Hi, we need a tracked firefighting robot with a remote-controlled water monitor. The buyer is an integrator who equips one customer's chip plant at a time. The plant's own brigade will send it in where smoke or gas keeps people out. It has to deliver 20 L/s at 8 bar, from a straight jet to a wide fog, and aim 45 degrees to either side and from level to 85 degrees up. It must find the fire, sense gas and see obstacles all round. If the power fails, the crew must still be able to aim it by hand and tow it out. Close to a fire it has to wet itself down.

The site sets the limits. Doors clear 1,050 mm, pipework hangs at 1,250 mm, and the lift takes 1,550 mm (nozzle raised) and 270 kg. Stairs are 35 degrees with 180 mm risers, and it pulls a charged hose that drags with up to 1,000 N. I want 0.75 m/s on the flat and an hour's work per charge, most of it standing and spraying. The hose ends in a Storz 65 coupling. The integrator tests the monitor off the robot at 12 bar, so it must part from its feed at a DN65 PN16 flange (four holes on a 145 mm circle). The hull and the electrics outside it need IP65. Leave a flat patch of at least 330 x 250 mm, high up on each side, for the plant's unit number.

We'll build about five a year. It's a premium product: it has to work on the day, and cost comes second. We weld, machine and assemble in house, and we have the usual job shops around us for sheet metal, castings, forgings, mouldings, printing, composites, rubber and coating, plus catalogue suppliers.

# The design

**What pushes and pulls on it**

1. **Loads.** At 8 bar water leaves at about 40 m/s, so 20 kg/s pushes back with 20 x 40 = 800 N. The hose adds 1,000 N. I work with 215 kg; a piece-by-piece estimate gives 237 kg, still to be weighed. On 35 degree stairs the tracks must pull 2,109 N x sin 35 + 1,000 = 2,210 N.

**Getting up a 180 mm riser**

2. **Tracks without flippers.** A wheel needs its axle above the riser, so more than 360 mm diameter; three a side would fill about 1,080 mm. Flippers add driven axes. I put the track's front idler 208 mm above the floor, where it meets the riser below its axle. The run underneath is 808 mm, from first road wheel to sprocket, and rises only 4 mm behind the last road wheel. Nosings are 314 mm apart, so at least two lie under it.

3. **Sprung road wheels.** Four wheels a side hang in pairs on bell cranks with one spring between them. The spring is 138 mm free and 130 fitted, at about 42 N/mm: 336 N. Through levers of 70 and 74.5 mm that is 316 N a wheel, against 264 N of weight. At rest the robot therefore stands on its stops. The jet's push can exceed that margin and make it sink a little, and a wheel gives about 17 mm over a bump.

4. **Motors lengthwise.** Motor, brake and encoder are 195 mm long. Two across the 428 mm hull would leave 38 mm for both reducers. So each lies lengthwise on a right-angle 25:1 reducer. The sprocket axle is 106 mm up, below the hull's floor at 120, so a 32:40 spur stage outside the hull steps the drive down.

5. **Track torque.** Each sprocket gets 90 N m rated and 180 peak. At the belt's cord, 86 mm out, both sides pull 2,090 N rated and 4,190 N peak. The reducer sees 72 and 144 N m, against 110 and 176 allowed. Even counted as 26 mm round under its keyseat, the 30 mm shaft of 42CrMo4 sees 52 MPa of shear at peak; bending is still to be added. A 6206 locates it, and a 6204 floats at the outer end.

**Keeping jet and hose from tipping it**

6. **A looped monitor.** The nozzle's axis crosses the tilt axis and passes 25 mm from the pan axis, so a level jet turns the pan with 800 x 0.025 = 20 N m, against 46 available. With the tilt swivel right on the pan axis, the nozzle would stand 143 mm off and need 114 N m. For tilt, even 15 kg at 200 mm needs 29 N m, against 68.

7. **Two like swivels.** A 54-tooth worm wheel with a worm of 4.8 degrees lead locks itself, so neither axis needs a brake, and a handwheel turns the same worm. Water at 12 bar on the 80 mm seal pushes with 6.0 kN. The 6917 bearing takes it, held by a retainer on twelve M4 screws, 500 N each.

8. **A low coupling.** A straight outlet would leave the hose pulling 420 mm up. Two elbows and a drop pipe bring it to 240 mm, which cuts the tipping moment from 420 to 240 N m. With the robot pitched 35 degrees at the foot of the stairs, the coupling still clears the floor by about 55 mm, and a hose half of the same size by about 45.

9. **Waterway.** The feed's bore is 60 mm, which gives 7 m/s. The nozzle meters through a 3.5 mm ring between two cones, about 520 mm2. A sleeve with 30 mm of travel shapes the water from jet to fog, moved by a 500 N actuator or its hand knob. A branch feeds four 3 mm jets meant to wet the robot: 28 mm2 x 40 m/s is about 1.1 L/s.

**Dry inside, wet outside**

10. **Hull.** A welded 4 mm aluminium tub has an 8 mm rim and two 6 mm decks. The rim's two cross-members are 426 mm long, as the full 428 between the walls would have to be trimmed before welding. Spacers stop the 3 mm foam gasket at 2 mm. The rear deck lifts off for battery, drives and board. The servo drivers' tray lies on the floor, which cools them.

11. **Covers.** They only keep off spray; each unit under them is sealed by itself. The tall housing holds computer, radio and network switch, and its flat sides take the unit number.

12. **Cables.** Leads enter the hull through potted glands, except the rear sensor's, which passes a grommet under its holder. Those of the monitor hang in free bights below their last tie, as slack for pan and tilt.

**What five a year does to the shapes**

No piece made to our own drawings needs a metal mould or die; the castings need only patterns and core boxes.
- Laser-cut, and bent where needed: hull, decks, frames, fenders, side plates, wheel arms. Jig-drilled holes carry the threads. A note on each drawing has all edges deburred before coating, as raw ones can cut fitters and crew.
- Turned: wheels, posts, axles, swivel spigots, nozzle. The spigot's seats are all cut in one set-up, so that they run true.
- Milled from block: drive housings and gear cases.
- Sand-cast in A356: elbows and swivel housings, whose waterways suit a core. Seats near a weld are finished after welding. Three holes in the swivel casting, the weep hole and two for the switch holder, start on a slope, where a drill would wander, so an end mill of their own size starts them.
- Sintered in PA12: covers, cowls, sensor holders. The tall housing is bonded from two prints, with 0.7 mm for glue on each side: at 470 mm long they can differ by 0.3%, or 1.4 mm, and 0.2 a side would take up only 0.4.
- Sawn from stock: fender bars, cowl rails, pipes.
- Bought: motors, reducers, worm wheels, bearings, seals, tracks, battery, drivers, sensors, lamps, actuator, couplings.

**Order of assembly**

- Weld and coat the hull, wheel arms and monitor pipework.
- Bolt on the track frames with their posts and bars, then fit reducers, motors and final drives.
- Fit electronics tray and battery, then arms, springs, wheels and idlers.
- Walk each track on, slide in top roller and tension wheel, and close with the outer frame.
- Close the decks; add lamps, monitor base, feed pipe, cowls, fenders and covers.
- Build the monitor on the bench and set it on its base; side plates go on last.
- Service: two jack screws a side, reached from above, tension the track; the outer one's lock nut is reached with the side plate off. The computer is reached only after the sprinkler and the low cover come off, because the housing is screwed from below. Battery and drives also need the cowls, feed pipe and rear deck off.

**Against the brief**

- 20 L/s at 8 bar, jet to fog: sized for it with 8 bar at the nozzle. The losses before it must be worked out and the ring widened to suit; to be tested.
- Aim 45 degrees each way, 0 to 85 up: met; hard stops lie 2 degrees beyond.
- Fire, gas, obstacles: fire camera, flame sensor, gas module and eight range sensors; to be tested.
- Aim by hand, tow out: handwheels, knob and two tow eyes are there, and a 24 V socket opens the brakes. A dead robot can't feed it, so a 24 V battery pack must come with the robot: 2 Ah would hold both brakes open, at 0.8 A each, for 75 minutes. Its button must open them only while it is held, so that the robot can't run away on a slope. Hand forces and towing are to be tested.
- Wetting itself: missed, as the jets leave level and mostly fly past hull and tracks. The head must spray down over them, then be tested. The valve is opened by hand before the robot goes in, and the nylon covers won't stand flames: whether they must be metal is to be worked out.
- Width: met, 940 mm of 1,050 over the side sensors. Height: met, 1,110 mm of 1,250 at the antenna. Length: met, about 1,390 mm of 1,550.
- Mass: met on both estimates, against 270 kg. The longer track run called for below adds length and weight, so both must be checked again with it.
- Stairs with full hose drag: missed. The 2,210 N needed is above the rated pull, so it is short-time duty. The tracks press down with only 1,730 N, so their 6 mm ribs must hook on the nosings to pull that much. On a smooth 35 degree ramp the hose rocks it back by the 4 mm under the sprocket, and there weight holds 487 N m against the hose's 240. On stairs the last nosing can lie only 164 mm behind the middle; with the centre of mass about 280 mm up, the robot then rocks back even without the hose. Crews must pay out slack hose there, and climbing that way is to be tested. To stay down, the track's run must reach more than 649 mm behind the middle, not 478: 314 to the next nosing, 280 x tan 35 = 196 for the weight and 240 / 1.73 = 139 for the hose, plus a margin, still to be worked out, for the jet and the heavier tail. Hull, drives and coupling must stay where they are, as the lift leaves only 160 mm, so each spur stage needs more gears to reach its sprocket, and each track one more road wheel; the torque for turning must be worked out.
- Jet on the level: it tips with 430 N m against 601 about the last road wheel. With the hose's 240 as well it leans back onto the sprocket, where weight holds 1,008. Not sliding takes a friction of 0.38, or 0.85 with the hose's full pull, to be tested on wet floors. Wet rubber seldom gives 0.85: the buyer must be asked whether crews may slacken the hose first. When pitched over 15 degrees, the controller keeps the nozzle above 26 degrees.
- Speed: met, 0.86 m/s against 0.75.
- Hose on the flat: the rated 2,090 N covers its 1,000; the friction of 0.47 is to be tested in the wet.
- One hour: met for mostly standing work. The battery holds 1.92 kWh, so the full 2,300 W would empty it in 50 minutes; half an hour of that, and half standing at the converter's full 480 W, take 1.39 kWh.
- Storz 65 and DN65 flange: met; the flange has four holes on 145 mm.
- 12 bar and IP65: to be tested.
- Flat patch: met, 380 x 295 mm against 330 x 250.
- Cost: not costed.

Other weak spots: the rear cover has three thin places, to be thickened; the control board's shunts have no amplifier, and need one to limit the motors' current.

**Open points**

The model that follows doesn't have these yet:
- Longer track run: holds up release.
- Battery pack for the brakes, and a spray head aimed down: both hold up release.
- Nozzle ring widened for the losses, rear cover thickened, amplifier for the shunts: still to be done.

design.py (build123d, millimetres) builds the pieces and their assembly, and ends with product, the parts list, where each made piece names the folder of its shop programs. Its other words: bodies: what moves as one, the first standing still; joins: how the copies of a body hold; joints: a tree, each at 0 in the pose drawn; stops: copies that meet at the end of a range; couples: gears, screws, belts and cables; rolls: how it runs on the floor; springs: their two ends; cables: drawn only; order: each copy with the way it comes from, and how far; show: about six seconds of the product at work; along: threaded on before the wire is fixed; carries: the load of its use; yearly: how many are made in a year; spec: the ratings, loads, sizes and flows of such a product; drives: what moves each axis; tools: tool points with their payload. Part 1 of 5:

FILE: design.py
"""Tracked firefighting robot with a remote-controlled water monitor. It faces -y; its left side is +x."""

from collections import namedtuple
from functools import cache
from math import acos, asin, atan2, cos, degrees, dist, hypot, pi, radians, sin, sqrt, tan

from build123d import *


# ---- Hull and deck
belly = 120
hull_half = 218
hull_wall = 4
hull_top = 309
hull_rear = 500
nose_foot = -422
nose_lean = 25
nose_half = 160
nose_facet = 35
rim_t, gasket_t, spacer_t, deck_t = 8, 3, 2, 6  # the foam gasket is squeezed to the height of its spacers
rim_half, hatch_front, hatch_rear, tongue_half = 190, -450, 475, 85
deck_under = hull_top + rim_t + spacer_t
deck_top = deck_under + deck_t
deck_front = -565
deck_seam = -287  # the deck behind it is the hatch for battery, drives and board

# ---- Running gear
track_x = 325
track_w = 170
belt_t, belt_edge = 16, 4
rib_h, rib_foot, rib_top, rib_count = 6, 20, 12, 39
rib_middle, rib_shift, rib_runout = 36, 11, 40  # its middle block stands a step ahead, and its ends run out into the belt
cord_depth = 6  # from the inside of the belt
lug_w, lug_h, lug_foot, lug_flank, lug_round = 36, 15, 28, 25, 6
wheel_r, idler_r, wheel_w = 65, 76, 130
axle_z = wheel_r + belt_t + rib_h
first_wheel_y, wheel_pitch = -330, 205  # the three wheels behind the first
idler_at = (-444, 208)
roller_at, roller_r = (17, 294), 45
sprocket_at, sprocket_r, sprocket_teeth = (478, 106), 80, 10  # its teeth
tension_along, tension_depth = 120, 149  # the tension wheel, down the fender's rear slope and under it
tension_in, tension_out = 20, 25  # its travel; as drawn, the track is its 46 pitches long
pivot_gap, pivot_z = 28, 150
arm_x, arm_t, arm_swing = 245, 12, 12
tube_len, bush_collar = 80, 2
spring_len, spring_d, spring_wire, spring_rise = 130, 47, 7, 70
spring_free, spring_coils = 138, 9
stop_at, stop_d = (45, 15), 14
frame_t, outer_frame_t = 6, 8
frame_face = hull_half + frame_t
reducer_ratio = 25
final_module, pinion_teeth, final_teeth = 2.5, 32, 40  # the spur stage from the reducer down to the sprocket
final_gap, final_angle = final_module * (pinion_teeth + final_teeth) / 2, 123

# ---- Side plates and fenders
plate_x, plate_t = 450, 3
outer_face = plate_x - plate_t
outer_back = outer_face - outer_frame_t
fender_top, fender_t, fender_in = 465, 3, 255
fender_front, fender_rear = -353, 352
front_slope, front_run = 40, 232
knee_slope, knee_run = 22, 46
rear_slope, rear_run = 46, 248
bar_w = 20
top_bar_ys = (-150, -45, 160, 330)
fender_screw_xs = (275, 417)

# ---- Lamps, cameras, covers
lamp_bar_y, lamp_bar_leg, lamp_bar_t = -570, 50, 5
lamp_x, lamp_z, lamp_size, lamp_front, lamp_deep = 148, 361, 110, -635, 55
eye_z, eye_d, eye_front, eye_lens = 357, 110, -658, 58
cowl_in, cowl_out, cowl_front, cowl_corner = 95, 217, -556, 14
cowl_skirt, cowl_seam, cowl_eave, cowl_top = 361, 392, 408, 446
cowl_roof_in, cowl_roof_out, cowl_roof_front = 107, 184, -528
cowl_step_y, cowl_step_top = -258, 478
cover_half, cover_top_half, cover_eave, cover_top = 238, 160, 518, 592
cover_ys = (-200, 40, 280, 425)  # front, the two seams, rear
cover_wall, cover_screw_x = 3, 246
housing_w, housing_l, housing_h, housing_y = 230, 470, 443, 160
housing_corner, housing_crown, housing_flare, housing_wall = 45, 40, 33, 3
bedding = 0.4  # room for the sealant that sensors and cameras are bedded in
antenna_at, antenna_len, antenna_lean = (140, 403), 500, 6

# ---- Monitor
pan_y, pan_z = -404, 563
tilt_y, tilt_z = -558, 537
elevation = 26
worm_slope = 22
pan_stops, tilt_stops = (-47, 47), (-2, 87)  # the controller keeps to 45 each way, and to 0 and 85
fog_at, jet_at = -18, 12  # the spray sleeve's travel
loop_d, outlet_d, pipe_wall = 89, 86, 6
riser_bend, loop_bend, loop_knee = 117, 138, 82
outlet_reach, outlet_flare = 70, 10  # from the flange's face to the jet; the blend between flange and elbow
feed_d, feed_bend = 76, 62
swivel_r, swivel_half, swivel_dome = 70, 55, 24
box_half, box_r, box_y = 65, 28, 61  # the barrel round the worm
tilt_x = swivel_half + loop_knee - riser_bend - loop_bend
flange_r, flange_t, flange_face = 73, 8, -73
waterway = 65
worm_module, worm_teeth, worm_pitch_d = 2, 54, 24
worm_y = (worm_module * worm_teeth + worm_pitch_d) / 2
spur_module, spur_teeth = 1.5, 40
motor_y = worm_y + spur_module * spur_teeth
case_end, case_w, case_floor, lid_gasket_t, lid_t = 121, 76, 10, 1, 6
worm_end, wheel_rod_len, handwheel_d = 153, 171, 125
inlet_z, inlet_face = 420, -288
coupling_z = 240
inlet_d, inlet_circle, inlet_t = 185, 145, 20  # DN65 PN16
hose_thread, hose_pitch = 75.2, 2.309  # G 2 1/2
collar_end, sleeve_start, sleeve_end, barrel_end = 135, 205, 337, 318
camera_x, camera_foot, camera_w, camera_h, camera_back, camera_front = 9, 85, 68, 128, 180, 341
sprinkler_y, sprinkler_z, sprinkler_angle = -174, 612, 33  # its riser, and the height and heading of its run

# ---- Inside the hull
battery_size, battery_y = (310, 300, 160), -110
tray_t = 6
rack_h, rack_half, rack_t = 170, 75, 4
board_size, board_y, board_lift = (130, 160), 280, 10
board_holes = [(x * (board_size[0] / 2 - 5), y * (board_size[1] / 2 - 5)) for x in (-1, 1) for y in (-1, 1)]

SIDES = (1, -1)  # left, right
CUT = Mode.SUBTRACT
UP, DOWN, FORE, AFT, LEFT, RIGHT = (0, 0, 1), (0, 0, -1), (0, -1, 0), (0, 1, 0), (1, 0, 0), (-1, 0, 0)
PITCH = {3: 0.5, 4: 0.7, 5: 0.8, 6: 1, 8: 1.25, 10: 1.5, 12: 1.75, 16: 2, 32: 1.5}
CLEAR = {3: 3.4, 4: 4.5, 5: 5.5, 6: 6.6, 8: 9, 10: 11, 12: 13.5}


# ======== Sketches and features that many pieces share
def polar(r, angle, origin=(0, 0)):
    return (origin[0] + r * cos(radians(angle)), origin[1] + r * sin(radians(angle)))


def ring_of(r, count, start=0):
    return [polar(r, start + 360 * k / count) for k in range(count)]


def corners(a, b, origin=(0, 0)):
    return [(origin[0] + i * a, origin[1] + j * b) for i in (-1, 1) for j in (-1, 1)]


def both_halves(half):
    """An outline that is symmetric about x = 0, from its +x half."""
    return [*half, *[(-p[0], *p[1:]) for p in reversed(half)]]


def outline(points, plane=Plane.XY, r=0):
    """A closed sketch through (u, v) or (u, v, corner radius); r rounds the corners that name none."""
    if sum(a[0] * b[1] - b[0] * a[1] for a, b in zip(points, [*points[1:], points[0]])) < 0:
        points = points[::-1]
    with BuildSketch(plane) as sketch:
        Polygon(*[p[:2] for p in points], align=None)
        for p in points:
            if radius := p[2] if len(p) > 2 else r:
                fillet(sketch.vertices().sort_by_distance((*p[:2], 0))[0], radius)
    return sketch.sketch


def oblong(u0, u1, v0, v1, plane=Plane.XY, r=0):
    return outline([(u0, v0), (u1, v0), (u1, v1), (u0, v1)], plane, r)


def discs(centres, d, plane=Plane.XY):
    with BuildSketch(plane) as sketch:
        with Locations(*centres):
            Circle(d / 2)
    return sketch.sketch


def slots(ends, width, plane=Plane.XY):
    with BuildSketch(plane) as sketch:
        for a, b in ends:
            SlotCenterPoint(((a[0] + b[0]) / 2, (a[1] + b[1]) / 2), b, width)
    return sketch.sketch


def two_rounds(r, far_r, gap):
    """Two circles on the x axis, with their tangents."""
    angle = degrees(acos((r - far_r) / gap))
    with BuildSketch() as sketch:
        with BuildLine():
            near = CenterArc((0, 0), r, angle, 360 - 2 * angle)
            far = CenterArc((gap, 0), far_r, -angle, 2 * angle)
            Line(near @ 1, far @ 0)
            Line(far @ 1, near @ 0)
        make_face()
    return sketch.sketch


def bent(points, t, r, plane=Plane.XY):
    """The section of a bent sheet: one face runs through points, the metal lies to their left, r is the inner radius."""
    ways = [(Vector(b) - Vector(a)).normalized() for a, b in zip(points, points[1:])]
    near, far = [], []
    for p, a, b in zip(points, [ways[0], *ways], [*ways, ways[-1]]):
        turn = a.cross(b).Z
        radii = (0, 0) if abs(turn) < 1e-6 else (r + t, r) if turn > 0 else (r, r + t)
        shift = Vector(-a.Y - b.Y, a.X + b.X) * (t / (1 + a.dot(b)))
        near.append((*p, radii[0]))
        far.append((p[0] + shift.X, p[1] + shift.Y, radii[1]))
    return outline(near + far[::-1], plane)


def chamfered(profile):
    """The corners (r, z) of a turned profile; a third number chamfers that corner."""
    points = []
    for before, p, after in zip([profile[-1], *profile], profile, [*profile[1:], profile[0]]):
        for q in (before, after) if len(p) > 2 else (None,):
            share = p[2] / hypot(q[0] - p[0], q[1] - p[1]) if q else 0
            points.append((p[0] + (q[0] - p[0]) * share, p[1] + (q[1] - p[1]) * share) if q else p)
    return points


def half_section(profile):
    return outline(chamfered(profile), Plane.XZ)


def ring(bore, outside, z0, z1):
    return [(bore / 2, z0), (outside / 2, z0), (outside / 2, z1), (bore / 2, z1)]


def block(x0, x1, y0, y1, z0, z1, mode=Mode.ADD, r=0):
    extrude(oblong(x0, x1, y0, y1, Plane.XY.offset(z0), r), z1 - z0, mode=mode)


def rod(d, start, along, length, mode=Mode.ADD):
    extrude(discs([(0, 0)], d, Plane(start, z_dir=along)), length, mode=mode)


def gear_outline(module, teeth, backlash, plane=Plane.XY, addendum=1):
    """Involute teeth of 20 degrees, one of them centred on +x."""
    pitch_r, pressure = module * teeth / 2, radians(20)
    base_r = pitch_r * cos(pressure)
    root_r = pitch_r - 1.2 * module
    radii = (max(root_r, base_r), pitch_r - module / 4, pitch_r + addendum * module)
    halves = [degrees((pi * module - 2 * backlash) / (4 * pitch_r) + tan(pressure) - pressure - tan(acos(base_r / r)) + acos(base_r / r)) for r in radii]
    with BuildSketch(plane) as sketch:
        with BuildLine():
            for k in range(teeth):
                rising, falling = ([polar(r, 360 * k / teeth + way * h) for r, h in zip(radii, halves)] for way in (-1, 1))
                ThreePointArc(*rising)
                RadiusArc(rising[2], falling[2], -radii[2])
                ThreePointArc(*falling)
                gap = (360 * k / teeth + halves[0], 360 * (k + 1) / teeth - halves[0])
                Polyline(falling[0], *[polar(root_r, angle) for angle in gap if root_r < base_r], polar(radii[0], gap[1]))
        make_face()
    return sketch.sketch


# A hole that is drilled after the piece is cut: thread is the tapped length, sink a countersink's diameter.
Drilled = namedtuple("Drilled", "at along d depth thread sink reamed", defaults=(0, 0, False))


def tapped(at, along, m, length, through=False):
    return Drilled(at, along, m, length if through else length + 3 * PITCH[m], length)


def tapped_through(points, m, t, top=None):
    """Threads through a plate that lies on z = 0, or under top."""
    return [tapped((*p, t if top is None else top), DOWN, m, t, through=True) for p in points]


def bore(holes):
    for hole in holes:
        if hole.thread:
            rod(hole.d, hole.at, hole.along, hole.thread, CUT)
        if hole.depth > hole.thread:
            rod(round(hole.d - PITCH[hole.d], 1) if hole.thread else hole.d, hole.at, hole.along, hole.depth, CUT)
        if hole.sink:
            with Locations(Plane(hole.at, z_dir=hole.along)):
                Cone(hole.sink / 2, 0, hole.sink / 2, align=(Align.CENTER, Align.CENTER, Align.MIN), mode=CUT)


Keyseat = namedtuple("Keyseat", "r start end width depth")  # on the +x side of a shaft along z


def mill_keyseats(seats):
    for s in seats:
        floor = Plane((s.r - s.depth, 0, 0), x_dir=(0, 0, 1), z_dir=(1, 0, 0))
        extrude(slots([((s.start + s.width / 2, 0), (s.end - s.width / 2, 0))], s.width, floor), s.depth + 1, mode=CUT)


def turned(profile, holes=()):
    with BuildPart() as piece:
        revolve(half_section(profile), Axis.Z)
        bore(holes)
    return piece.part


def other_hand(part, about=Plane.YZ):
    with BuildPart() as piece:
        add(mirror(part, about, mode=Mode.PRIVATE))
    return piece.part


# ======== Standard parts
SCREW_HEADS = {  # head diameter, head height, key
    "ISO4762": {3: (5.5, 3, 2.5), 4: (7, 4, 3), 5: (8.5, 5, 4), 6: (10, 6, 5), 8: (13, 8, 6), 10: (16, 10, 8)},
    "ISO7380": {3: (5.7, 1.65, 2), 4: (7.6, 2.2, 2.5), 5: (9.5, 2.75, 3), 6: (10.5, 3.3, 4), 8: (14, 4.4, 5), 10: (17.5, 5.5, 6)},
    "ISO10642": {6: (13.44, 3.72, 4), 8: (17.92, 4.96, 5)},
    "ISO4026": {5: (5, 0, 2.5)},
    "TAPPING": {2.9: (5.5, 2.4, 2), 4.2: (8, 3.4, 3)},
    "DOME": {8: (28, 8, 5)},
}
HEXAGONS = {6: (10, 5.2, 4), 8: (13, 6.8, 5.3), 10: (17, 8, 6.4), 12: (18, 10.8, 7.5), 16: (24, 14.8, 10)}  # across flats, height of the nut and of the head


def hexagon(flats, z=0):
    return outline(ring_of(flats / sqrt(3), 6), Plane.XY.offset(z))


@cache
def make_screw(standard, d, length):
    head_d, head_h, key = SCREW_HEADS[standard][d]
    shank = [(0, -length), (d / 2, -length, d / 10)]
    top = 0 if standard in ("ISO10642", "ISO4026") else head_h
    head = {
        "ISO4762": [(d / 2, 0), (head_d / 2, 0), (head_d / 2, top, d / 10)],
        "ISO10642": [(d / 2, -head_h), (head_d / 2, 0)],
        "ISO4026": [(d / 2, 0)],
    }.get(standard)
    with BuildPart() as screw:
        if head:
            revolve(half_section([*shank, *head, (0, top)]), Axis.Z)
        else:
            with BuildSketch(Plane.XZ):
                with BuildLine():
                    Polyline((key * 0.7, top), (0, top), *chamfered([*shank, (d / 2, 0)]), (head_d / 2, 0), (head_d / 2, top / 6))
                    RadiusArc((head_d / 2, top / 6), (key * 0.7, top), -0.6 * head_d)
                make_face()
            revolve(axis=Axis.Z)
        extrude(hexagon(key, top), -0.55 * (head_h or d), mode=CUT)
    return screw.part


@cache
def make_hex_bolt(d, length):
    with BuildPart() as bolt:
        extrude(hexagon(HEXAGONS[d][0]), HEXAGONS[d][2])
        rod(d, (0, 0, 0), DOWN, length)
    return bolt.part


@cache
def make_nut(d):
    with BuildPart() as nut:
        extrude(hexagon(HEXAGONS[d][0]), HEXAGONS[d][1])
        rod(d, (0, 0, 0), UP, HEXAGONS[d][1], CUT)
    return nut.part


def make_dowel(d, length):
    return turned([(0, 0), (d / 2, 0, d / 10), (d / 2, length, d / 10), (0, length)])


def make_eye_bolt():
    """DIN 580 M12"""
    with BuildPart() as bolt:
        revolve(half_section([(0, -20.5), (6, -20.5, 1), (6, 0), (15, 0), (15, 3), (9, 10), (0, 10)]), Axis.Z)
        with Locations(Plane.YZ * Pos(0, 26.5)):
            Torus(21, 6)
    return bolt.part


@cache
def make_ring(bore_d, outside, width):
    """A washer, a shaft seal, a spacer or one ring of a bearing."""
    return turned(ring(bore_d, outside, 0, width))


BEARINGS = {"6201": (12, 18.4, 32, 10), "6204": (20, 28.6, 47, 14), "6206": (30, 41, 62, 16), "6816": (80, 87, 100, 10), "6917": (85, 97, 120, 18)}


def make_inner_ring(number):
    bore_d, race, _, width = BEARINGS[number]
    return make_ring(bore_d, race, width)


def make_outer_ring(number):
    _, race, outside, width = BEARINGS[number]
    return make_ring(race + 0.2, outside, width)


@cache
def make_shaft_circlip(groove_d, back, t):
    """DIN 471: widest at its back, with two eyes."""
    eyes = [(groove_d / 2 + 0.7 * back, side * (groove_d / 12 + 0.6 * back)) for side in SIDES]
    with BuildPart() as clip:
        extrude(discs([(-0.27 * back, 0)], groove_d + 1.46 * back), t)
        extrude(discs(eyes, 1.4 * back), t)
        extrude(discs(eyes, 0.7 * back), t, mode=CUT)
        rod(groove_d, (0, 0, 0), UP, t, CUT)
        block(0, groove_d, -groove_d / 12, groove_d / 12, 0, t, CUT)
    return clip.part


@cache
def make_bore_circlip(bore_d, groove_d, t):
    with BuildPart() as clip:
        revolve(half_section(ring(bore_d, groove_d, 0, t)), Axis.Z)
        block(0, groove_d, -bore_d / 12, bore_d / 12, 0, t, CUT)
    return clip.part


@cache
def make_o_ring(bore_d, cord):
    with BuildPart() as seal:
        Torus((bore_d + cord) / 2, cord / 2)
    return seal.part


@cache
def make_key(width, height, length):
    """DIN 6885 A; it lies as in a Keyseat, with its underside on x = 0."""
    with BuildPart() as key:
        extrude(slots([((width / 2, 0), (length - width / 2, 0))], width, Plane((0, 0, 0), x_dir=(0, 0, 1), z_dir=(1, 0, 0))), height)
    return key.part


@cache
def make_gland():
    """Without the resin that its leads are potted in"""
    with BuildPart() as gland:
        revolve(half_section([(12.5, -8), (16, -8), (16, 5), (17.5, 9), (17.5, 28, 3), (12.5, 28)]), Axis.Z)
        extrude(hexagon(36), 5)
        rod(25, (0, 0, 0), UP, 5, CUT)
    return gland.part


GROMMETS = {"Fender grommet": (8, fender_t, 5), "Deck grommet": (6, deck_t, 3), "Bar grommet": (16, lamp_bar_t, 13), "Rack grommet": (24, rack_t, 21),
            "Camera grommet": (9, 8, 6)}  # hole, sheet, bore


@cache
def make_grommet(name):
    """The sheet lies under z = 0."""
    hole, t, bore_d = GROMMETS[name]
    r, lip = hole / 2, 1.5
    return turned([(bore_d / 2, -t - lip), (r + lip, -t - lip, 0.8), (r + lip, -t), (r, -t), (r, 0), (r + lip, 0), (r + lip, lip, 0.8), (bore_d / 2, lip)])


socket_h = 8


def socket(at, along):
    """Gives the place of a socket's mouth. Sockets, and the studs of the 48 V leads, are drawn as plain rounds"""
    return Location(Plane(Vector(at) + Vector(along) * socket_h, z_dir=along))


def add_socket(mouth, d=12):
    rod(d, mouth.position, -mouth.z_axis.direction, socket_h + 2)


# Each electric unit is a box on a flange: width, length, height and the diameters of its sockets. It stands on z = 0 with its flange along y.
UNITS = {"Servo driver": (84, 140, 38, (14, 14, 12, 12, 23)), "Contactor": (50, 56, 62, (16, 12, 16)), "Fuse holder": (30, 60, 32, (18, 18)), "Converter": (90, 100, 42, (12,) * 3),
         "Computer": (130, 160, 56, (12,) * 2), "Radio": (70, 96, 30, (12,) * 2), "Network switch": (60, 90, 26, (12,) * 5), "Sensor hub": (36, 130, 24, (12,) * 6)}
unit_flange_t = 3


def unit_screws(name, at=(0, 0)):
    return [(at[0] + way * (UNITS[name][0] / 2 - 8), at[1] + way * (UNITS[name][1] / 2 + 7)) for way in (-1, 1)]


def unit_sockets(name):
    _, length, h, sizes = UNITS[name]
    return [socket((0, length * (k + 0.5) / len(sizes) - length / 2, h), UP) for k in range(len(sizes))]


@cache
def make_unit(name):
    w, length, h, sizes = UNITS[name]
    with BuildPart() as unit:
        block(-w / 2, w / 2, -length / 2 - 14, length / 2 + 14, 0, unit_flange_t, r=3)
        block(-w / 2, w / 2, -length / 2, length / 2, 0, h)
        if w > 80:
            for k in (-3, -2, -1, 1, 2, 3):
                block(k * w / 8 - 3, k * w / 8 + 3, 15 - length / 2, length / 2 - 15, h - 8, h, CUT)  # cooling fins
        extrude(discs(unit_screws(name), CLEAR[4]), unit_flange_t, mode=CUT)
        for mouth, d in zip(unit_sockets(name), sizes):
            add_socket(mouth, d)
    return unit.part


# ======== Hull: a welded aluminium tub under a gasketed deck; it sheds the heat of the drives and drivers that are bolted to it
floor_top = belly + hull_wall
hull_in = hull_half - hull_wall
bogie_ys = [first_wheel_y + wheel_pitch / 2, first_wheel_y + 2.5 * wheel_pitch]
pivots = [(y + way * pivot_gap, pivot_z) for y in bogie_ys for way in (-1, 1)]
posts = [*pivots, roller_at]
reducer_at = polar(final_gap, final_angle, sprocket_at)
reducer_pilot, reducer_bolts = 50, ring_of(36, 6, 30)
reducer_bolts_at = [(reducer_at[0] + y, reducer_at[1] + z) for y, z in reducer_bolts]
frame_bolts = [(-385, 240), (480, 270)]
strap_bolts = [(side * (battery_size[0] / 2 + 19), battery_y + y) for side in SIDES for y in (-14, 14)]
tray_feet = [(side * x, y) for side in SIDES for x, y in ((150, 94), (50, 280), (45, 420))]
panel_z = 265  # the row of switches and sockets on the tail
PANEL = {"Isolator": (160, 50), "Breaker": (90, 22), "Charging socket": (-90, 22), "Release socket": (-135, 22), "Breather": (-180, 22)}  # x, thread
tow_eyes = [(side * 80, 150) for side in SIDES]
nose_plane = Plane((0, nose_foot, belly), x_dir=(1, 0, 0), z_dir=(0, -sin(radians(nose_lean)), cos(radians(nose_lean))))
nose_edge = hull_half - 2.5
nose_back = (nose_edge - nose_half) * tan(radians(nose_facet))


def nose_y(z, back=0):
    """Where the nose's inside lies at height z, on its middle face or that far back along a facet."""
    return nose_foot - (z - belly) * tan(radians(nose_lean)) + back / cos(radians(nose_lean))


def make_hull_tub():
    side_wall = Plane.YZ.offset(-hull_half)
    corner_y = nose_y(belly, nose_back)
    with BuildPart() as tub:
        section = [(-hull_half, hull_top), (-hull_half, belly), (hull_half, belly), (hull_half, hull_top)]
        extrude(bent(section, hull_wall, hull_wall, Plane.XZ.offset(-hull_rear)), hull_rear - corner_y)
        # the floor and both walls run forward to the nose
        extrude(outline(both_halves([(hull_half - 12, corner_y), (hull_half - 12, nose_y(belly, nose_back - 7)), (nose_half - 2, nose_foot)]), Plane.XY.offset(belly)), hull_wall)
        cheek = [(corner_y, belly + 14), (nose_y(belly + 14, nose_back), belly + 14), (nose_y(hull_top, nose_back), hull_top), (corner_y, hull_top)]
        for x in (-hull_half, hull_in):
            extrude(outline(cheek, Plane.YZ.offset(x)), hull_wall)
        for centres, d in ((posts, CLEAR[10]), (reducer_bolts_at + frame_bolts, CLEAR[6]), ([reducer_at], reducer_pilot + 1)):
            extrude(discs(centres, d, side_wall), 2 * hull_half, mode=CUT)
        extrude(discs(strap_bolts + tray_feet, CLEAR[6], Plane.XY.offset(belly)), hull_wall, mode=CUT)
    return tub.part


def make_hull_nose():
    """It lies along its own z, which leans forward."""
    height = (hull_top - belly) / cos(radians(nose_lean)) - 1.5
    drop = nose_back * tan(radians(nose_lean))
    facet = hypot(nose_edge - nose_half, nose_back)
    with BuildPart() as nose:
        section = [(nose_edge, nose_back), (nose_half, 0), (-nose_half, 0), (-nose_edge, nose_back)]
        extrude(bent(section, hull_wall, hull_wall, Plane.XY.offset(-drop)), height + drop)
        # the facets are cut askew, so that their edges lie level
        block(-nose_half - 3, nose_half + 3, -10, 3, -drop, 0, CUT)
        for side in SIDES:
            way = Vector(side * cos(radians(nose_facet)), sin(radians(nose_facet)), 0)
            plane = Plane((side * nose_half, 0, 0), x_dir=way, z_dir=way.cross(Vector(UP)))
            for edge in ([(0, 0), (4, 0), (facet, -drop), (0, -drop)], [(4, height), (facet, height - drop), (facet, height)]):
                extrude(outline(edge, plane), 8, both=True, mode=CUT)
    return nose.part


def make_hull_tail():
    with BuildPart() as tail:
        extrude(outline(both_halves([(hull_half, belly, 2 * hull_wall), (hull_half, hull_top)])), hull_wall)
        for x, d in PANEL.values():
            extrude(discs([(x, panel_z)], d + 0.5), hull_wall, mode=CUT)
        extrude(discs(tow_eyes, CLEAR[12]), hull_wall, mode=CUT)
    return tail.part


rim_front = nose_y(hull_top) - 8
rim_plan = both_halves([(nose_half + 2, rim_front), (hull_half - 1, rim_front + 43), (hull_half - 1, hull_rear + 2)])
front_deck_screws = [(side * x, y) for side in SIDES for x, y in ((45, -499), (203, -370), (203, deck_seam - 12), (70, deck_seam - 12))]
rear_deck_screws = [(side * 203, deck_seam + 12 + 145 * k) for side in SIDES for k in range(6)] + [(side * 70, deck_seam + 12) for side in SIDES] + [(x, hull_rear - 12) for x in range(-180, 181, 120)]
deck_screws = front_deck_screws + rear_deck_screws
base_bolts = corners(*polar(84, 45), (0, pan_y))
front_glands = [(side * 75, -492) for side in SIDES]
rear_glands = [(side * 85, 66) for side in SIDES]
rim_holes = tapped_through(deck_screws, 6, rim_t)
channel_w, channel_h, channel_t = 50, 25, 3


def rim_blank(t):
    extrude(outline(rim_plan, r=5), t)
    block(-rim_half, rim_half, deck_seam + channel_w / 2, hatch_rear, 0, t, CUT, r=15)
    for side in SIDES:  # the monitor stands between these two windows
        block(*sorted((side * tongue_half, side * rim_half)), hatch_front, deck_seam - channel_w / 2, 0, t, CUT, r=15)
    extrude(discs(front_glands, 33), t, mode=CUT)


def make_hull_rim():
    with BuildPart() as rim:
        rim_blank(rim_t)
        extrude(discs(base_bolts, CLEAR[10]), rim_t, mode=CUT)
        bore(rim_holes)
    return rim.part


def make_deck_gasket():
    with BuildPart() as gasket:
        rim_blank(gasket_t)
        extrude(discs(deck_screws, 12.5), gasket_t, mode=CUT)
        extrude(discs(base_bolts, 20.5), gasket_t, mode=CUT)
    return gasket.part


weld_nut_d, weld_nut_len = 22, 20
weld_nut_holes = tapped_through([(0, 0)], 10, weld_nut_len)


def make_weld_nut():
    with BuildPart() as nut:
        rod(weld_nut_d, (0, 0, 0), UP, weld_nut_len)
        bore(weld_nut_holes)
    return nut.part


def make_cross_member():
    """A channel along its own x, welded with its open side to the rim"""
    with BuildPart() as member:
        block(1 - hull_in, hull_in - 1, -channel_w / 2, channel_w / 2, 0, channel_h)  # 1 mm short of each wall
        block(-hull_in, hull_in, channel_t - channel_w / 2, channel_w / 2 - channel_t, channel_t, channel_h, CUT)
    return member.part


lamp_bar_screws = [(x, -538) for x in (-150, -55, 55, 150)]
rail_x, rail_y, rail_leg, rail_t, rail_half = cowl_out - 3, -464, 50, 5, 78  # the angle that carries each cowl; inside it
rail_screws = [(rail_x - 32, rail_y + way * 50) for way in (-1, 1)]
pipe_clamp_y, pipe_clamp_screw_x = 450, 54
pipe_clamp_screws = [(side * pipe_clamp_screw_x, pipe_clamp_y) for side in SIDES]
rear_holder_at = (-125, 468)
holder_lead = -8
holder_screws = [(holder_lead, side * 18) for side in SIDES]
hubs_at = [(side * 150, 170) for side in SIDES]
front_deck_holes = tapped_through(front_glands, 32, deck_t) + tapped_through([(side * x, y) for side in SIDES for x, y in rail_screws], 5, deck_t)
rear_deck_holes = tapped_through(rear_glands, 32, deck_t) + tapped_through(pipe_clamp_screws, 6, deck_t) + tapped_through([p for at in hubs_at for p in unit_screws("Sensor hub", at)], 4, deck_t)
deck_half, deck_gap = hull_half - 2, 1


def make_front_deck():
    with BuildPart() as deck:
        extrude(outline(both_halves([(deck_half - 16, deck_front), (deck_half, deck_front + 20), (deck_half, deck_seam - deck_gap / 2)]), r=3), deck_t)
        for centres, m in ((front_deck_screws, 6), (lamp_bar_screws, 5), (base_bolts, 10)):
            extrude(discs(centres, CLEAR[m]), deck_t, mode=CUT)
        bore(front_deck_holes)
    return deck.part


def make_rear_deck():
    with BuildPart() as deck:
        block(-deck_half, deck_half, deck_seam + deck_gap / 2, hull_rear + hull_wall, 0, deck_t, r=3)
        extrude(discs(rear_deck_screws, CLEAR[6]), deck_t, mode=CUT)
        extrude(discs([(rear_holder_at[0] - y, rear_holder_at[1] + x) for x, y in holder_screws], 5), deck_t, mode=CUT)
        extrude(discs([(rear_holder_at[0], rear_holder_at[1] + holder_lead)], GROMMETS["Deck grommet"][0]), deck_t, mode=CUT)
        bore(rear_deck_holes)
    return deck.part


# ======== Track frames, fenders and side plates. Flat pieces lie with their own x, y along the robot's y, z.
fender_tip = polar(front_run, 180 + front_slope, (fender_front, fender_top))
fender_knee = polar(knee_run, -knee_slope, (fender_rear, fender_top))
fender_tail = polar(rear_run, -rear_slope, fender_knee)
fender_line = [fender_tail, fender_knee, (fender_rear, fender_top), (fender_front, fender_top), fender_tip]
# The fender's three upper faces: x across, y rearward, z out of the face.
front_face = Plane((0, fender_front, fender_top), x_dir=(1, 0, 0), z_dir=(0, *polar(1, 90 + front_slope)))
top_face = Plane.XY.offset(fender_top)
rear_face = Plane((0, *fender_knee), x_dir=(1, 0, 0), z_dir=(0, *polar(1, 90 - rear_slope)))
bar_seats = [(front_face, -205), (front_face, -24), *[(top_face, y) for y in top_bar_ys], (rear_face, tension_along)]
bar_frames = [face.location * Pos(0, along, -fender_t - bar_w / 2) for face, along in bar_seats]
tension_bar_w, tension_bar_ends = 40, (-11, 11)  # the last bar is wider, and carries the jack screws
bar_ends = [(at.position.Y, at.position.Z) for at in bar_frames[:-1] + [bar_frames[-1] * Pos(0, y) for y in tension_bar_ends]]


def under(face, along, depth=fender_t + 0.5):
    point = face.from_local_coords((0, along, -depth))
    return (point.Y, point.Z)


stop_pins = [(y + way * (pivot_gap + stop_at[0]), pivot_z + stop_at[1]) for y in bogie_ys for way in (-1, 1)]
tension_at = under(rear_face, tension_along, tension_depth)
tension_slot = [(under(rear_face, tension_along, tension_depth + tension_in), under(rear_face, tension_along, tension_depth - tension_out))]
jack_xs, jack_len = (frame_face + 8, outer_back - 10), 180
spanner_room = [under(rear_face, tension_along + along, depth) for along, depth in ((-13, 21), (13, 21), (13, 35), (-13, 35))]  # in both frames, beside the jack screws' lock nuts
pilot_d = 16  # of posts and axles, in the frames

# The final drive's case has its origin on the sprocket's axis, and its x toward the reducer's.
final_case_rs, final_pocket_rs = (72, 62), (55, 45)
final_screws = [polar(65, a) for a in (70, -70)] + [polar(63, a) for a in (125, 180, -125)] + [polar(54, a, (final_gap, 0)) for a in (-65, 0, 65)]
final_dowels, drive_dowel_d = [polar(63, a) for a in (97, -97)], 6  # a round dowel, and a diamond pin
final_seat = Pos(*sprocket_at) * Rot(0, 0, final_angle)


def on_final_seat(points):
    return [tuple((final_seat * Pos(*p)).position)[:2] for p in points]


def countersunk(centres, m, t, from_top):
    """For ISO 10642 screws, in a plate that lies on z = 0."""
    return [Drilled((*p, t * from_top), DOWN if from_top else UP, CLEAR[m], t, sink=SCREW_HEADS["ISO10642"][m][0] + 0.2) for p in centres]


def track_frame_holes(side):
    pilots = [Drilled((*p, frame_t), DOWN, d, frame_t, reamed=True) for centres, d in (([*posts, idler_at], pilot_d), (on_final_seat(final_dowels), drive_dowel_d)) for p in centres]
    sunk = countersunk(bar_ends, 6, frame_t, side < 0) + countersunk(reducer_bolts_at, 6, frame_t, side > 0)
    return pilots + sunk + tapped_through(frame_bolts + on_final_seat(final_screws), 6, frame_t)


def make_track_frame(side):
    """It is also the lid of the final drive's case; behind the front edge"""
    rim = [(-415, 124), (520, 124), (504, 240), under(rear_face, tension_along + 32), under(rear_face, 2), under(top_face, fender_rear - 2), under(top_face, fender_front + 2),
           under(front_face, -44), (-384, 345), under(front_face, -180), under(front_face, -222), (-500, 295)]
    windows = [[(-365, 186), (-132, 186), (-132, 142), (-12, 142), (-12, 438), (-345, 438), (-365, 315)],
               [(46, 186), (262, 186), under(rear_face, tension_along - 24, 245), under(rear_face, tension_along - 24, 32), (355, 438), (46, 438)],
               [(-398, 142), (-322, 142), (-322, 170), (-410, 170)], [(290, 142), (362, 142), (350, 200), (290, 166)]]
    with BuildPart() as frame:
        extrude(outline(rim, r=6), frame_t)
        extrude(discs([idler_at], 50), frame_t)
        extrude(final_seat * two_rounds(*final_case_rs, final_gap), frame_t)
        for window in windows:
            extrude(outline(window, r=12), frame_t, mode=CUT)
        for centres, d in ((stop_pins, stop_d), ([reducer_at], reducer_pilot + 0.5)):  # the reducer is centred by its countersunk screws
            extrude(discs(centres, d), frame_t, mode=CUT)
        extrude(slots(tension_slot, pilot_d + 0.3), frame_t, mode=CUT)
        extrude(outline(spanner_room, r=3), frame_t, mode=CUT)
        bore(track_frame_holes(side))
    return frame.part


def make_left_track_frame():
    return make_track_frame(1)


def make_right_track_frame():
    return make_track_frame(-1)


plate_edge = [under(front_face, -front_run, 0.3), under(top_face, fender_front, 0.3), under(top_face, fender_rear, 0.3), under(rear_face, 0, 0.3), under(rear_face, rear_run, 0.3)]
plate_foot = [(579, 105), (519, 53), (433, 53), (387, 99), (326, 97), (241, 53), (-331, 53), (-368, 113), (-363, 160), (-397, 229), (-470, 249)]
plate_bolts = [(-344 + 176 * k, 430) for k in range(5)] + [(259 - 196 * k, 75) for k in range(3)]
plate_bolts += [(523, 258), (547, 111), (505, 75), (444, 75), (355, 117), (-306, 75), (-340, 172), (-387, 248), (-483, 313)]
plate_screws = [(-130, 154), (30, 195), (85, 277), (212, 168)]
plate_pinholes = [(50, 192), (85, 263), (226, 149)]
vent_y, vent_pitch, vent_w, vent_z, vent_h = -265, 40, 17, 268, 166


def make_side_plate():
    with BuildPart() as plate:
        extrude(outline(plate_edge + plate_foot, r=5), plate_t)
        with BuildSketch():
            with Locations(*[(vent_y + vent_pitch * k, vent_z) for k in range(4)]):
                RectangleRounded(vent_w, vent_h, 2)
            with Locations(*[Pos(-83, vent_z + way * 95) * Rot(0, 0, way * 45) for way in (-1, 1)]):
                RectangleRounded(66, vent_w, 2)
        extrude(amount=plate_t, mode=CUT)
        for centres, d in (([*plate_bolts, roller_at], CLEAR[8]), (plate_screws, CLEAR[5]), (plate_pinholes, 8)):
            extrude(discs(centres, d), plate_t, mode=CUT)
    return plate.part


def outer_frame_holes(side):
    sunk = countersunk([*pivots, sprocket_at], 8, outer_frame_t, side > 0) + countersunk(bar_ends, 6, outer_frame_t, side > 0)
    pilot = Drilled((*idler_at, outer_frame_t), DOWN, pilot_d, outer_frame_t, reamed=True)
    return [*sunk, pilot, *tapped_through(plate_bolts, 8, outer_frame_t), *tapped_through(plate_screws, 5, outer_frame_t)]


def make_outer_frame(side):
    """It ties the outer ends of posts, axles and drive shaft, and carries the side plate; behind its edge"""
    top = [under(front_face, 2 - front_run), under(top_face, fender_front + 1), under(top_face, fender_rear - 1), under(rear_face, 1), under(rear_face, rear_run - 2)]
    windows = [[(-318, 172), (-365, 258), (-445, 305), (-325, 412), (-5, 412), (-5, 172)],
               [(48, 215), (48, 255), (102, 255), (102, 300), (48, 300), (48, 412), (365, 412), under(rear_face, tension_along - 24, 46), under(rear_face, tension_along - 24, 275), (60, 186)],
               [under(rear_face, tension_along + 24, 46), (503, 245), (522, 150), (380, 142), under(rear_face, tension_along + 24, 255)],
               [(-300, 93), (240, 93), (270, 132), (-320, 132)]]
    with BuildPart() as frame:
        extrude(outline(top + plate_foot, r=5), outer_frame_t)
        extrude(slots([(idler_at, (idler_at[0] + 80, idler_at[1]))], 40), outer_frame_t)  # the lug for the idler's axle
        for window in windows:
            extrude(outline(window, r=12), outer_frame_t, mode=CUT)
        extrude(discs([roller_at], CLEAR[8]), outer_frame_t, mode=CUT)
        extrude(slots(tension_slot, pilot_d + 0.3), outer_frame_t, mode=CUT)
        extrude(outline(spanner_room, r=3), outer_frame_t, mode=CUT)
        bore(outer_frame_holes(side))
    return frame.part


def make_left_outer_frame():
    return make_outer_frame(1)


def make_right_outer_frame():
    return make_outer_frame(-1)


def bar_end_holes(ys):
    return [hole for y in ys for hole in (tapped((frame_face, y, 0), LEFT, 6, 12), tapped((outer_back, y, 0), RIGHT, 6, 10))]


tension_screw_xs = (fender_screw_xs[0], 395)
bar_holes = bar_end_holes([0]) + [tapped((x, 0, bar_w / 2), DOWN, m, bar_w, through=True) for x, m in ((cover_screw_x, 5), *[(x, 8) for x in fender_screw_xs])]
tension_bar_holes = bar_end_holes(tension_bar_ends) + [tapped((x, 0, bar_w / 2), DOWN, 8, bar_w, through=True) for x in tension_screw_xs]
tension_bar_holes += [Drilled((x, 0, bar_w / 2), DOWN, CLEAR[8], bar_w) for x in jack_xs]


def make_bar(width, holes):
    with BuildPart() as bar:
        block(frame_face, outer_back, -width / 2, width / 2, -bar_w / 2, bar_w / 2)
        bore(holes)
    return bar.part


def make_fender_bar():
    return make_bar(bar_w, bar_holes)


def make_tension_bar():
    return make_bar(tension_bar_w, tension_bar_holes)


side_holder_at = (422, 8)
front_holder_screws = [(410, -168), (430, -150)]
rear_holder_screws = [(410, 215), (430, 232)]
front_holder_lead, rear_holder_lead = (423, -178), (423, 193)
fender_screws = [(k, x) for k in range(len(bar_seats) - 1) for x in fender_screw_xs if k or x < side_holder_at[0] - 50]  # none under the front sensor
fender_screws += [(len(bar_seats) - 1, x) for x in tension_screw_xs]


def make_left_fender():
    inner = cover_half - 2
    with BuildPart() as fender:
        extrude(bent(fender_line, fender_t, 4, Plane.YZ.offset(fender_in)), outer_face - fender_in)
        block(inner, fender_in, cover_ys[0], fender_rear - 8, fender_top - fender_t, fender_top)  # the ledge under the low cover
        notch = [(fender_in, -45), (290, -85), (290, -158), (fender_in, -188)]
        tip = [(fender_in, 12 - front_run), (fender_in + 8, -front_run), (fender_in, -front_run)]
        for shape in (notch, tip):
            extrude(outline(shape, front_face), -fender_t, mode=CUT)
        for k, x in fender_screws:
            face, along = bar_seats[k]
            extrude(discs([(x, along)], CLEAR[8], face), -fender_t, mode=CUT)
        extrude(discs([(cover_screw_x, y) for y in top_bar_ys], CLEAR[5], top_face), -fender_t, mode=CUT)
        extrude(discs([(jack_xs[1], tension_along)], 22, rear_face), -fender_t, mode=CUT)  # for a socket on the jack screw
        side_screws = [(side_holder_at[0] + x, side_holder_at[1] + y) for x, y in holder_screws]
        side_lead = (side_holder_at[0] + holder_lead, side_holder_at[1])
        for face, screws, lead in ((front_face, front_holder_screws, front_holder_lead), (rear_face, rear_holder_screws, rear_holder_lead), (top_face, side_screws, side_lead)):
            extrude(discs(screws, CLEAR[4], face), -fender_t, mode=CUT)
            extrude(discs([lead], GROMMETS["Fender grommet"][0], face), -fender_t, mode=CUT)
    return fender.part


def make_right_fender():
    return other_hand(make_left_fender())


# ======== Running gear. Round pieces lie along their own z, which points outward; for posts and axles z is the distance from the robot's middle.
bearing_gap, hub_half, hub_r, web_face, seal_w = 44, 48, 28, 28, 7  # two 6204 far apart in each hub, behind a seal at each end
bearing_seat = track_x - bearing_gap / 2 - 14
tube_end = arm_x + tube_len
post_screw_holes = [tapped((0, 0, hull_half + 0.5), UP, 10, 24), tapped((0, 0, outer_back), DOWN, 8, 16)]


def post_profile(shoulder, clip):
    """A pilot in the track frame, a collar, and a 20 mm pin with a DIN 471 groove."""
    return [(0, hull_half + 0.5), (7.98, hull_half + 0.5, 0.5), (7.98, frame_face), (14, frame_face, 0.5), (14, shoulder, 0.5), (9.98, shoulder), (9.98, clip), (9.5, clip), (9.5, clip + 1.3),
            (9.98, clip + 1.3), (9.98, clip + 6), (8, clip + 10), (8, outer_back, 1), (0, outer_back)]


pivot_clip = tube_end + bush_collar + 0.2
roller_half = 55
roller_clip = track_x + roller_half + 0.3
pivot_post_profile = post_profile(arm_x - bush_collar - 0.1, pivot_clip)
roller_post_profile = post_profile(track_x - roller_half - 0.3, roller_clip)


def make_pivot_post():
    return turned(pivot_post_profile, post_screw_holes)


def make_roller_post():
    return turned(roller_post_profile, post_screw_holes)


roller_profile = [(10.1, -roller_half, 1), (roller_r, -roller_half, 2), (roller_r, -21, 1), (24, -21), (24, 21), (roller_r, 21, 1), (roller_r, roller_half, 2), (10.1, roller_half, 1)]


def make_top_roller():
    return turned(roller_profile)


rim_wall = 4


def drum_profile(r):
    """Twin dished drums with a groove for the track's lugs, and an M7 seat for a bearing and a seal in each end of the hub."""
    half, groove, root = wheel_w / 2, lug_w / 2 + 3, r - 30
    end = [(root, groove), (r, groove, 1), (r, half, 1.5), (r - rim_wall, half, 1), (r - rim_wall, hub_half), (23.495, hub_half, 1), (23.495, bearing_gap / 2), (20.5, bearing_gap / 2)]
    return end + [(p[0], -p[1], *p[2:]) for p in reversed(end)]


def make_drum(r):
    with BuildPart() as drum:
        revolve(half_section(drum_profile(r)), Axis.Z)
        for way in (-1, 1):
            revolve(half_section(ring(2 * hub_r, 2 * (r - rim_wall), way * web_face, way * hub_half)), Axis.Z, mode=CUT)
    return drum.part


def make_wheel():
    return make_drum(wheel_r)


def make_idler():
    return make_drum(idler_r)


wheel_spacer_profile = ring(20.5, 26, -bearing_gap / 2, bearing_gap / 2)


def make_wheel_spacer():
    return turned(wheel_spacer_profile)


def make_hub_cap():
    return turned([(0, seal_w - 2), (21, seal_w - 2), (21, 0), (23.5, 0), (23.5, seal_w), (0, seal_w)])


stub_clip = bearing_seat + bearing_gap + 28


def axle_profile(start, shoulder, pilot, end):
    """A pilot, a collar on which the seal runs, and a seat for two 6204 with a DIN 471 groove."""
    return [(0, start), (pilot, start, 0.5), (pilot, shoulder), (13, shoulder, 0.5), (13, bearing_seat, 1), (10, bearing_seat), (10, stub_clip), (9.5, stub_clip), (9.5, stub_clip + 1.3),
            (10, stub_clip + 1.3), *end, (0, end[-1][1])]


def long_axle_profile(play):
    """The track pulls on idler and tension wheel with up to 2500 N, so both frames carry their axles; play is left at each shoulder."""
    pilot, land = pilot_d / 2 - 0.02, track_x + hub_half + 2
    return axle_profile(hull_half + 0.5, frame_face + play, pilot, [(10, land), (9.8, land + 2), (9.8, outer_back - play), (pilot, outer_back - play), (pilot, outer_face - 0.5, 0.5)])


wheel_stub_profile = axle_profile(arm_x + 1, arm_x + arm_t, 9.9, [(10, stub_clip + 4.5, 1)])
idler_axle_profile, tension_axle_profile = long_axle_profile(0), long_axle_profile(0.3)
idler_axle_holes = [post_screw_holes[0], tapped((0, 0, outer_face - 0.5), DOWN, 8, 20)]
tension_axle_holes = [tapped((r, 0, x), (-1, 0, 0), 8, 2 * r, through=True) for r, x in zip((13, 9.8), jack_xs)]


def make_wheel_stub():
    return turned(wheel_stub_profile)


def make_idler_axle():
    return turned(idler_axle_profile, idler_axle_holes)


def make_tension_axle():
    """Its pilots slide in the frames, and a jack screw draws each end out against the track"""
    return turned(tension_axle_profile, tension_axle_holes)


arm_reach = (wheel_pitch / 2 - pivot_gap, axle_z - pivot_z)
spring_seat = spring_len / 2 - pivot_gap
seat_half, spring_tongue = spring_d / 2 + 2, spring_d / 2 - spring_wire - 2

def make_wheel_arm():
    """A bell crank about its origin: the wheel below, the spring's tongue above, a window for the stop pin between"""
    u, v = spring_seat, spring_rise
    shape = [(-25, -15, 14), (70, -92, 16), (102, -66, 16), (66, 30, 20), (u + 22, v + seat_half, 6), (u, v + seat_half, 2), (u, v + spring_tongue), (u - 8, v + spring_tongue - 4, 2),
             (u - 8, v - spring_tongue + 4, 2), (u, v - spring_tongue), (u, v - seat_half - 4, 3), (-25, 20, 14)]
    reach, angle = hypot(*stop_at), degrees(atan2(stop_at[1], stop_at[0]))
    with BuildPart() as arm:
        extrude(outline(shape), arm_t)
        extrude(discs([(0, 0)], 32.3), arm_t, mode=CUT)
        extrude(discs([arm_reach], 20), arm_t, mode=CUT)
        with BuildSketch():
            with BuildLine(mode=Mode.PRIVATE) as sweep_of_pin:
                CenterArc((0, 0), reach, angle - arm_swing + 0.3, arm_swing - 0.6)
            SlotArc(sweep_of_pin.edge(), stop_d + 0.6)
        extrude(amount=arm_t, mode=CUT)
    return arm.part


arm_tube_profile = [(12.5, arm_x, 0.5), (16, arm_x, 0.5), (16, tube_end, 0.5), (12.5, tube_end, 0.5)]
bush_profile = [(10.02, -bush_collar, 0.3), (15, -bush_collar), (15, 0), (12.52, 0), (12.52, 20, 0.5), (10.02, 20, 0.3)]
stop_pin_profile = [(0, hull_half + 1), (stop_d / 2 - 0.1, hull_half + 1, 0.5), (stop_d / 2 - 0.1, frame_face), (11, frame_face, 0.5), (11, arm_x - 2, 0.5), (stop_d / 2, arm_x - 2),
                    (stop_d / 2, arm_x + arm_t + 1, 1), (0, arm_x + arm_t + 1)]


def make_arm_tube():
    return turned(arm_tube_profile)


def make_arm_bush():
    return turned(bush_profile)


def make_stop_pin():
    return turned(stop_pin_profile)


def make_bogie_spring():
    return make_ring(spring_d - 2 * spring_wire, spring_d, spring_len)


# ---- The endless track, laid round its wheels
track_wheels = [(idler_at, idler_r), ((first_wheel_y, axle_z), wheel_r), ((first_wheel_y + 3 * wheel_pitch, axle_z), wheel_r), (sprocket_at, sprocket_r), (tension_at, wheel_r), (roller_at, roller_r)]
SPROCKET, TENSION, ROLLER = 3, 4, 5


def run_normal(k):
    """The outward direction of the straight run that leaves wheel k, in degrees."""
    (a, ra), (b, rb) = track_wheels[k % len(track_wheels)], track_wheels[(k + 1) % len(track_wheels)]
    return degrees(atan2(b[1] - a[1], b[0] - a[0]) - acos((ra - rb) / hypot(b[0] - a[0], b[1] - a[1])))


def wrap(k):
    return (run_normal(k) - run_normal(k - 1)) % 360


def track_line(out):
    """The closed line that lies out beyond the belt's inside; it starts in the middle of the sprocket's wrap."""
    with BuildLine() as line:
        for step in range(len(track_wheels) + 1):
            k = (SPROCKET + step) % len(track_wheels)
            (centre, r), (next_centre, next_r) = track_wheels[k], track_wheels[(k + 1) % len(track_wheels)]
            CenterArc(centre, r + out, run_normal(k - 1) + wrap(k) / 2 * (step == 0), wrap(k) / (2 if k == SPROCKET else 1))
            if step < len(track_wheels):
                Line(polar(r + out, run_normal(k), centre), polar(next_r + out, run_normal(k), next_centre))
    return line.wire()


sprocket_phase = run_normal(SPROCKET - 1) + wrap(SPROCKET) / 2


def make_rib():
    """x along the belt, y out from the cord, z across."""
    face, half = belt_t - cord_depth, track_w / 2 - belt_edge
    section = both_halves([(rib_foot / 2, face - 2), (rib_foot / 2, face), (rib_top / 2, face + rib_h)])
    crown = both_halves([(half, face - 2), (half, face + 0.5), (half - rib_runout, face + rib_h)])
    with BuildPart() as rib:
        extrude(outline(section), half, both=True)
        extrude(outline(crown, Plane.ZY), rib_foot, both=True, mode=Mode.INTERSECT)
        block(-rib_foot, rib_foot, 0, belt_t + rib_h, -rib_middle / 2, rib_middle / 2, CUT)
        extrude(Pos(rib_shift) * outline(section), rib_middle / 2 + 2, both=True)
    return rib.part


def make_track():
    cord = track_line(cord_depth)
    lug_count = round(cord.length * sprocket_teeth / (2 * pi * (sprocket_r + cord_depth)))
    start = cord.param_at_point(polar(sprocket_r + cord_depth, sprocket_phase, sprocket_at))

    def stations(count):
        """Places along the cord, with y pointing out of the track."""
        spots = [(start + k / count) % 1 for k in range(count)]
        return [Pos(cord @ s) * Rot(0, 0, degrees(atan2((cord % s).Y, (cord % s).X)) + 180) for s in spots]

    slope = tan(radians(lug_flank))
    lug = outline(both_halves([(lug_foot / 2 + 3 * slope, 3 - cord_depth), (lug_foot / 2 - lug_h * slope, -cord_depth - lug_h, lug_round)]))
    rib = make_rib()
    with BuildPart() as track:
        extrude(Face(track_line(belt_t), [track_line(0)]), track_w / 2, both=True)
        fillet([edge for side in track.faces().filter_by(Axis.Z) for edge in side.outer_wire().edges()], belt_edge)
        with BuildSketch():
            with Locations(*stations(lug_count)):
                add(lug)
        extrude(amount=lug_w / 2, both=True)
        with Locations(*stations(rib_count)):
            add(rib)
        block(first_wheel_y - wheel_r, sprocket_at[0], -5, 0, -track_w, track_w, CUT)  # the ribs lie flat on the floor
    return track.part


# ======== Track drive. Motor and reducer lie in the hull; a spur stage in a greased case takes their torque down to the sprocket at the tail.
final_x, final_face, final_backlash = frame_face + 4, 20, 0.1
final_floor, final_case_face, boss_r = final_x + final_face + 1.5, frame_face + 30, 40
drive_bearing_x, cup_bearing_x = 260, 410
hub_start = drive_bearing_x + 16
boss_end = hub_start + 11
drive_seat_d, drive_shoulder_d, drive_groove = 62, 54, (65, 2.15)  # J7 for the 6206, and the groove of its DIN 472 ring
drive_housing_holes = [Drilled((*p, final_case_face), DOWN, CLEAR[6], final_case_face - frame_face, sink=SCREW_HEADS["ISO10642"][6][0] + 0.2) for p in final_screws]
drive_housing_holes += [Drilled((*p, final_case_face), DOWN, drive_dowel_d, final_case_face - frame_face, reamed=True) for p in final_dowels]
# The round dowel places the case on its frame. The diamond pin only clocks it: its two lands stand square to the line between the pins, so that their distance may scatter.
diamond_d, diamond_head, diamond_land, diamond_relief, diamond_lead = 5.95, 5, 1, 30, 0.6
diamond_shank_d, diamond_shank, diamond_collar_d, diamond_collar_t = 6.02, 16, 8, 2  # the shank is 6 p6
diamond_seat_d, diamond_seat_deep = 9, 2.3  # the frame shuts the collar in


def make_drive_housing():
    with BuildPart() as case:
        extrude(Pos(0, 0, frame_face) * two_rounds(*final_case_rs, final_gap), final_case_face - frame_face)
        rod(2 * boss_r, (0, 0, final_case_face), UP, boss_end - final_case_face)
        extrude(Pos(0, 0, frame_face) * two_rounds(*final_pocket_rs, final_gap), final_floor - frame_face, mode=CUT)
        rod(drive_shoulder_d, (0, 0, frame_face), UP, boss_end - frame_face, CUT)
        rod(drive_seat_d, (0, 0, drive_bearing_x), UP, boss_end - drive_bearing_x, CUT)
        rod(drive_groove[0], (0, 0, hub_start), UP, drive_groove[1], CUT)
        chamfer(case.faces().sort_by(Axis.Z)[-1].inner_wires()[0].edges(), 1)
        rod(diamond_seat_d, (*final_dowels[1], frame_face), UP, diamond_seat_deep, CUT)
        bore(drive_housing_holes)
    return case.part


def make_diamond_pin():
    """It stands on the collar's shoulder, and its lands face along x"""
    r, tip = diamond_d / 2, -diamond_collar_t - diamond_head
    corner = polar(r, degrees(asin(diamond_land / diamond_d)))
    ridge = (0, corner[1] + corner[0] * tan(radians(diamond_relief)))
    relief = outline([corner, (r + 1, corner[1]), (r + 1, r + 1), (-r - 1, r + 1), (-r - 1, corner[1]), (-corner[0], corner[1]), ridge], Plane.XY.offset(tip))
    with BuildPart() as pin:
        revolve(half_section([(0, tip), (r, tip, diamond_lead), (r, -diamond_collar_t), (diamond_collar_d / 2, -diamond_collar_t), (diamond_collar_d / 2, 0), (diamond_shank_d / 2, 0),
                              (diamond_shank_d / 2, diamond_shank, diamond_lead), (0, diamond_shank)]), Axis.Z)
        for turn in (0, 180):
            extrude(Rot(0, 0, turn) * relief, diamond_head, mode=CUT)
    return pin.part


# The pinion is fixed along its axis by the reducer alone, and the drive shaft by the 6206 alone: the 6204 at its far end floats in its cup.
shaft_start = 150
pinion_r, final_r = (final_module * (teeth + 2) / 2 for teeth in (pinion_teeth, final_teeth))
pinion_profile = [(0, shaft_start), (12.48, shaft_start, 1), (12.48, final_x - 2), (14.5, final_x), (pinion_r, final_x), (pinion_r, final_x + final_face), (0, final_x + final_face)]
pinion_holes = [tapped((0, 0, shaft_start), UP, 10, 18)]
pinion_keyseats = [Keyseat(12.5, 165, 210, 8, 4)]


def final_teeth_on(teeth):
    extrude(gear_outline(final_module, teeth, final_backlash, Plane.XY.offset(final_x)), final_face)


def make_drive_pinion():
    with BuildPart() as pinion:
        final_teeth_on(pinion_teeth)
        revolve(half_section([*pinion_profile[:4], (0, final_x)]), Axis.Z)
        mill_keyseats(pinion_keyseats)
        bore(pinion_holes)
    return pinion.part


hub_keyway = (8, 18.3)  # width, and its floor from the axis
final_gear_profile = [(15.01, final_x, 0.5), (final_r, final_x), (final_r, final_x + final_face), (24, final_x + final_face), (24, drive_bearing_x - 1, 0.5), (20, drive_bearing_x - 1),
                      (20, drive_bearing_x), (15.01, drive_bearing_x)]
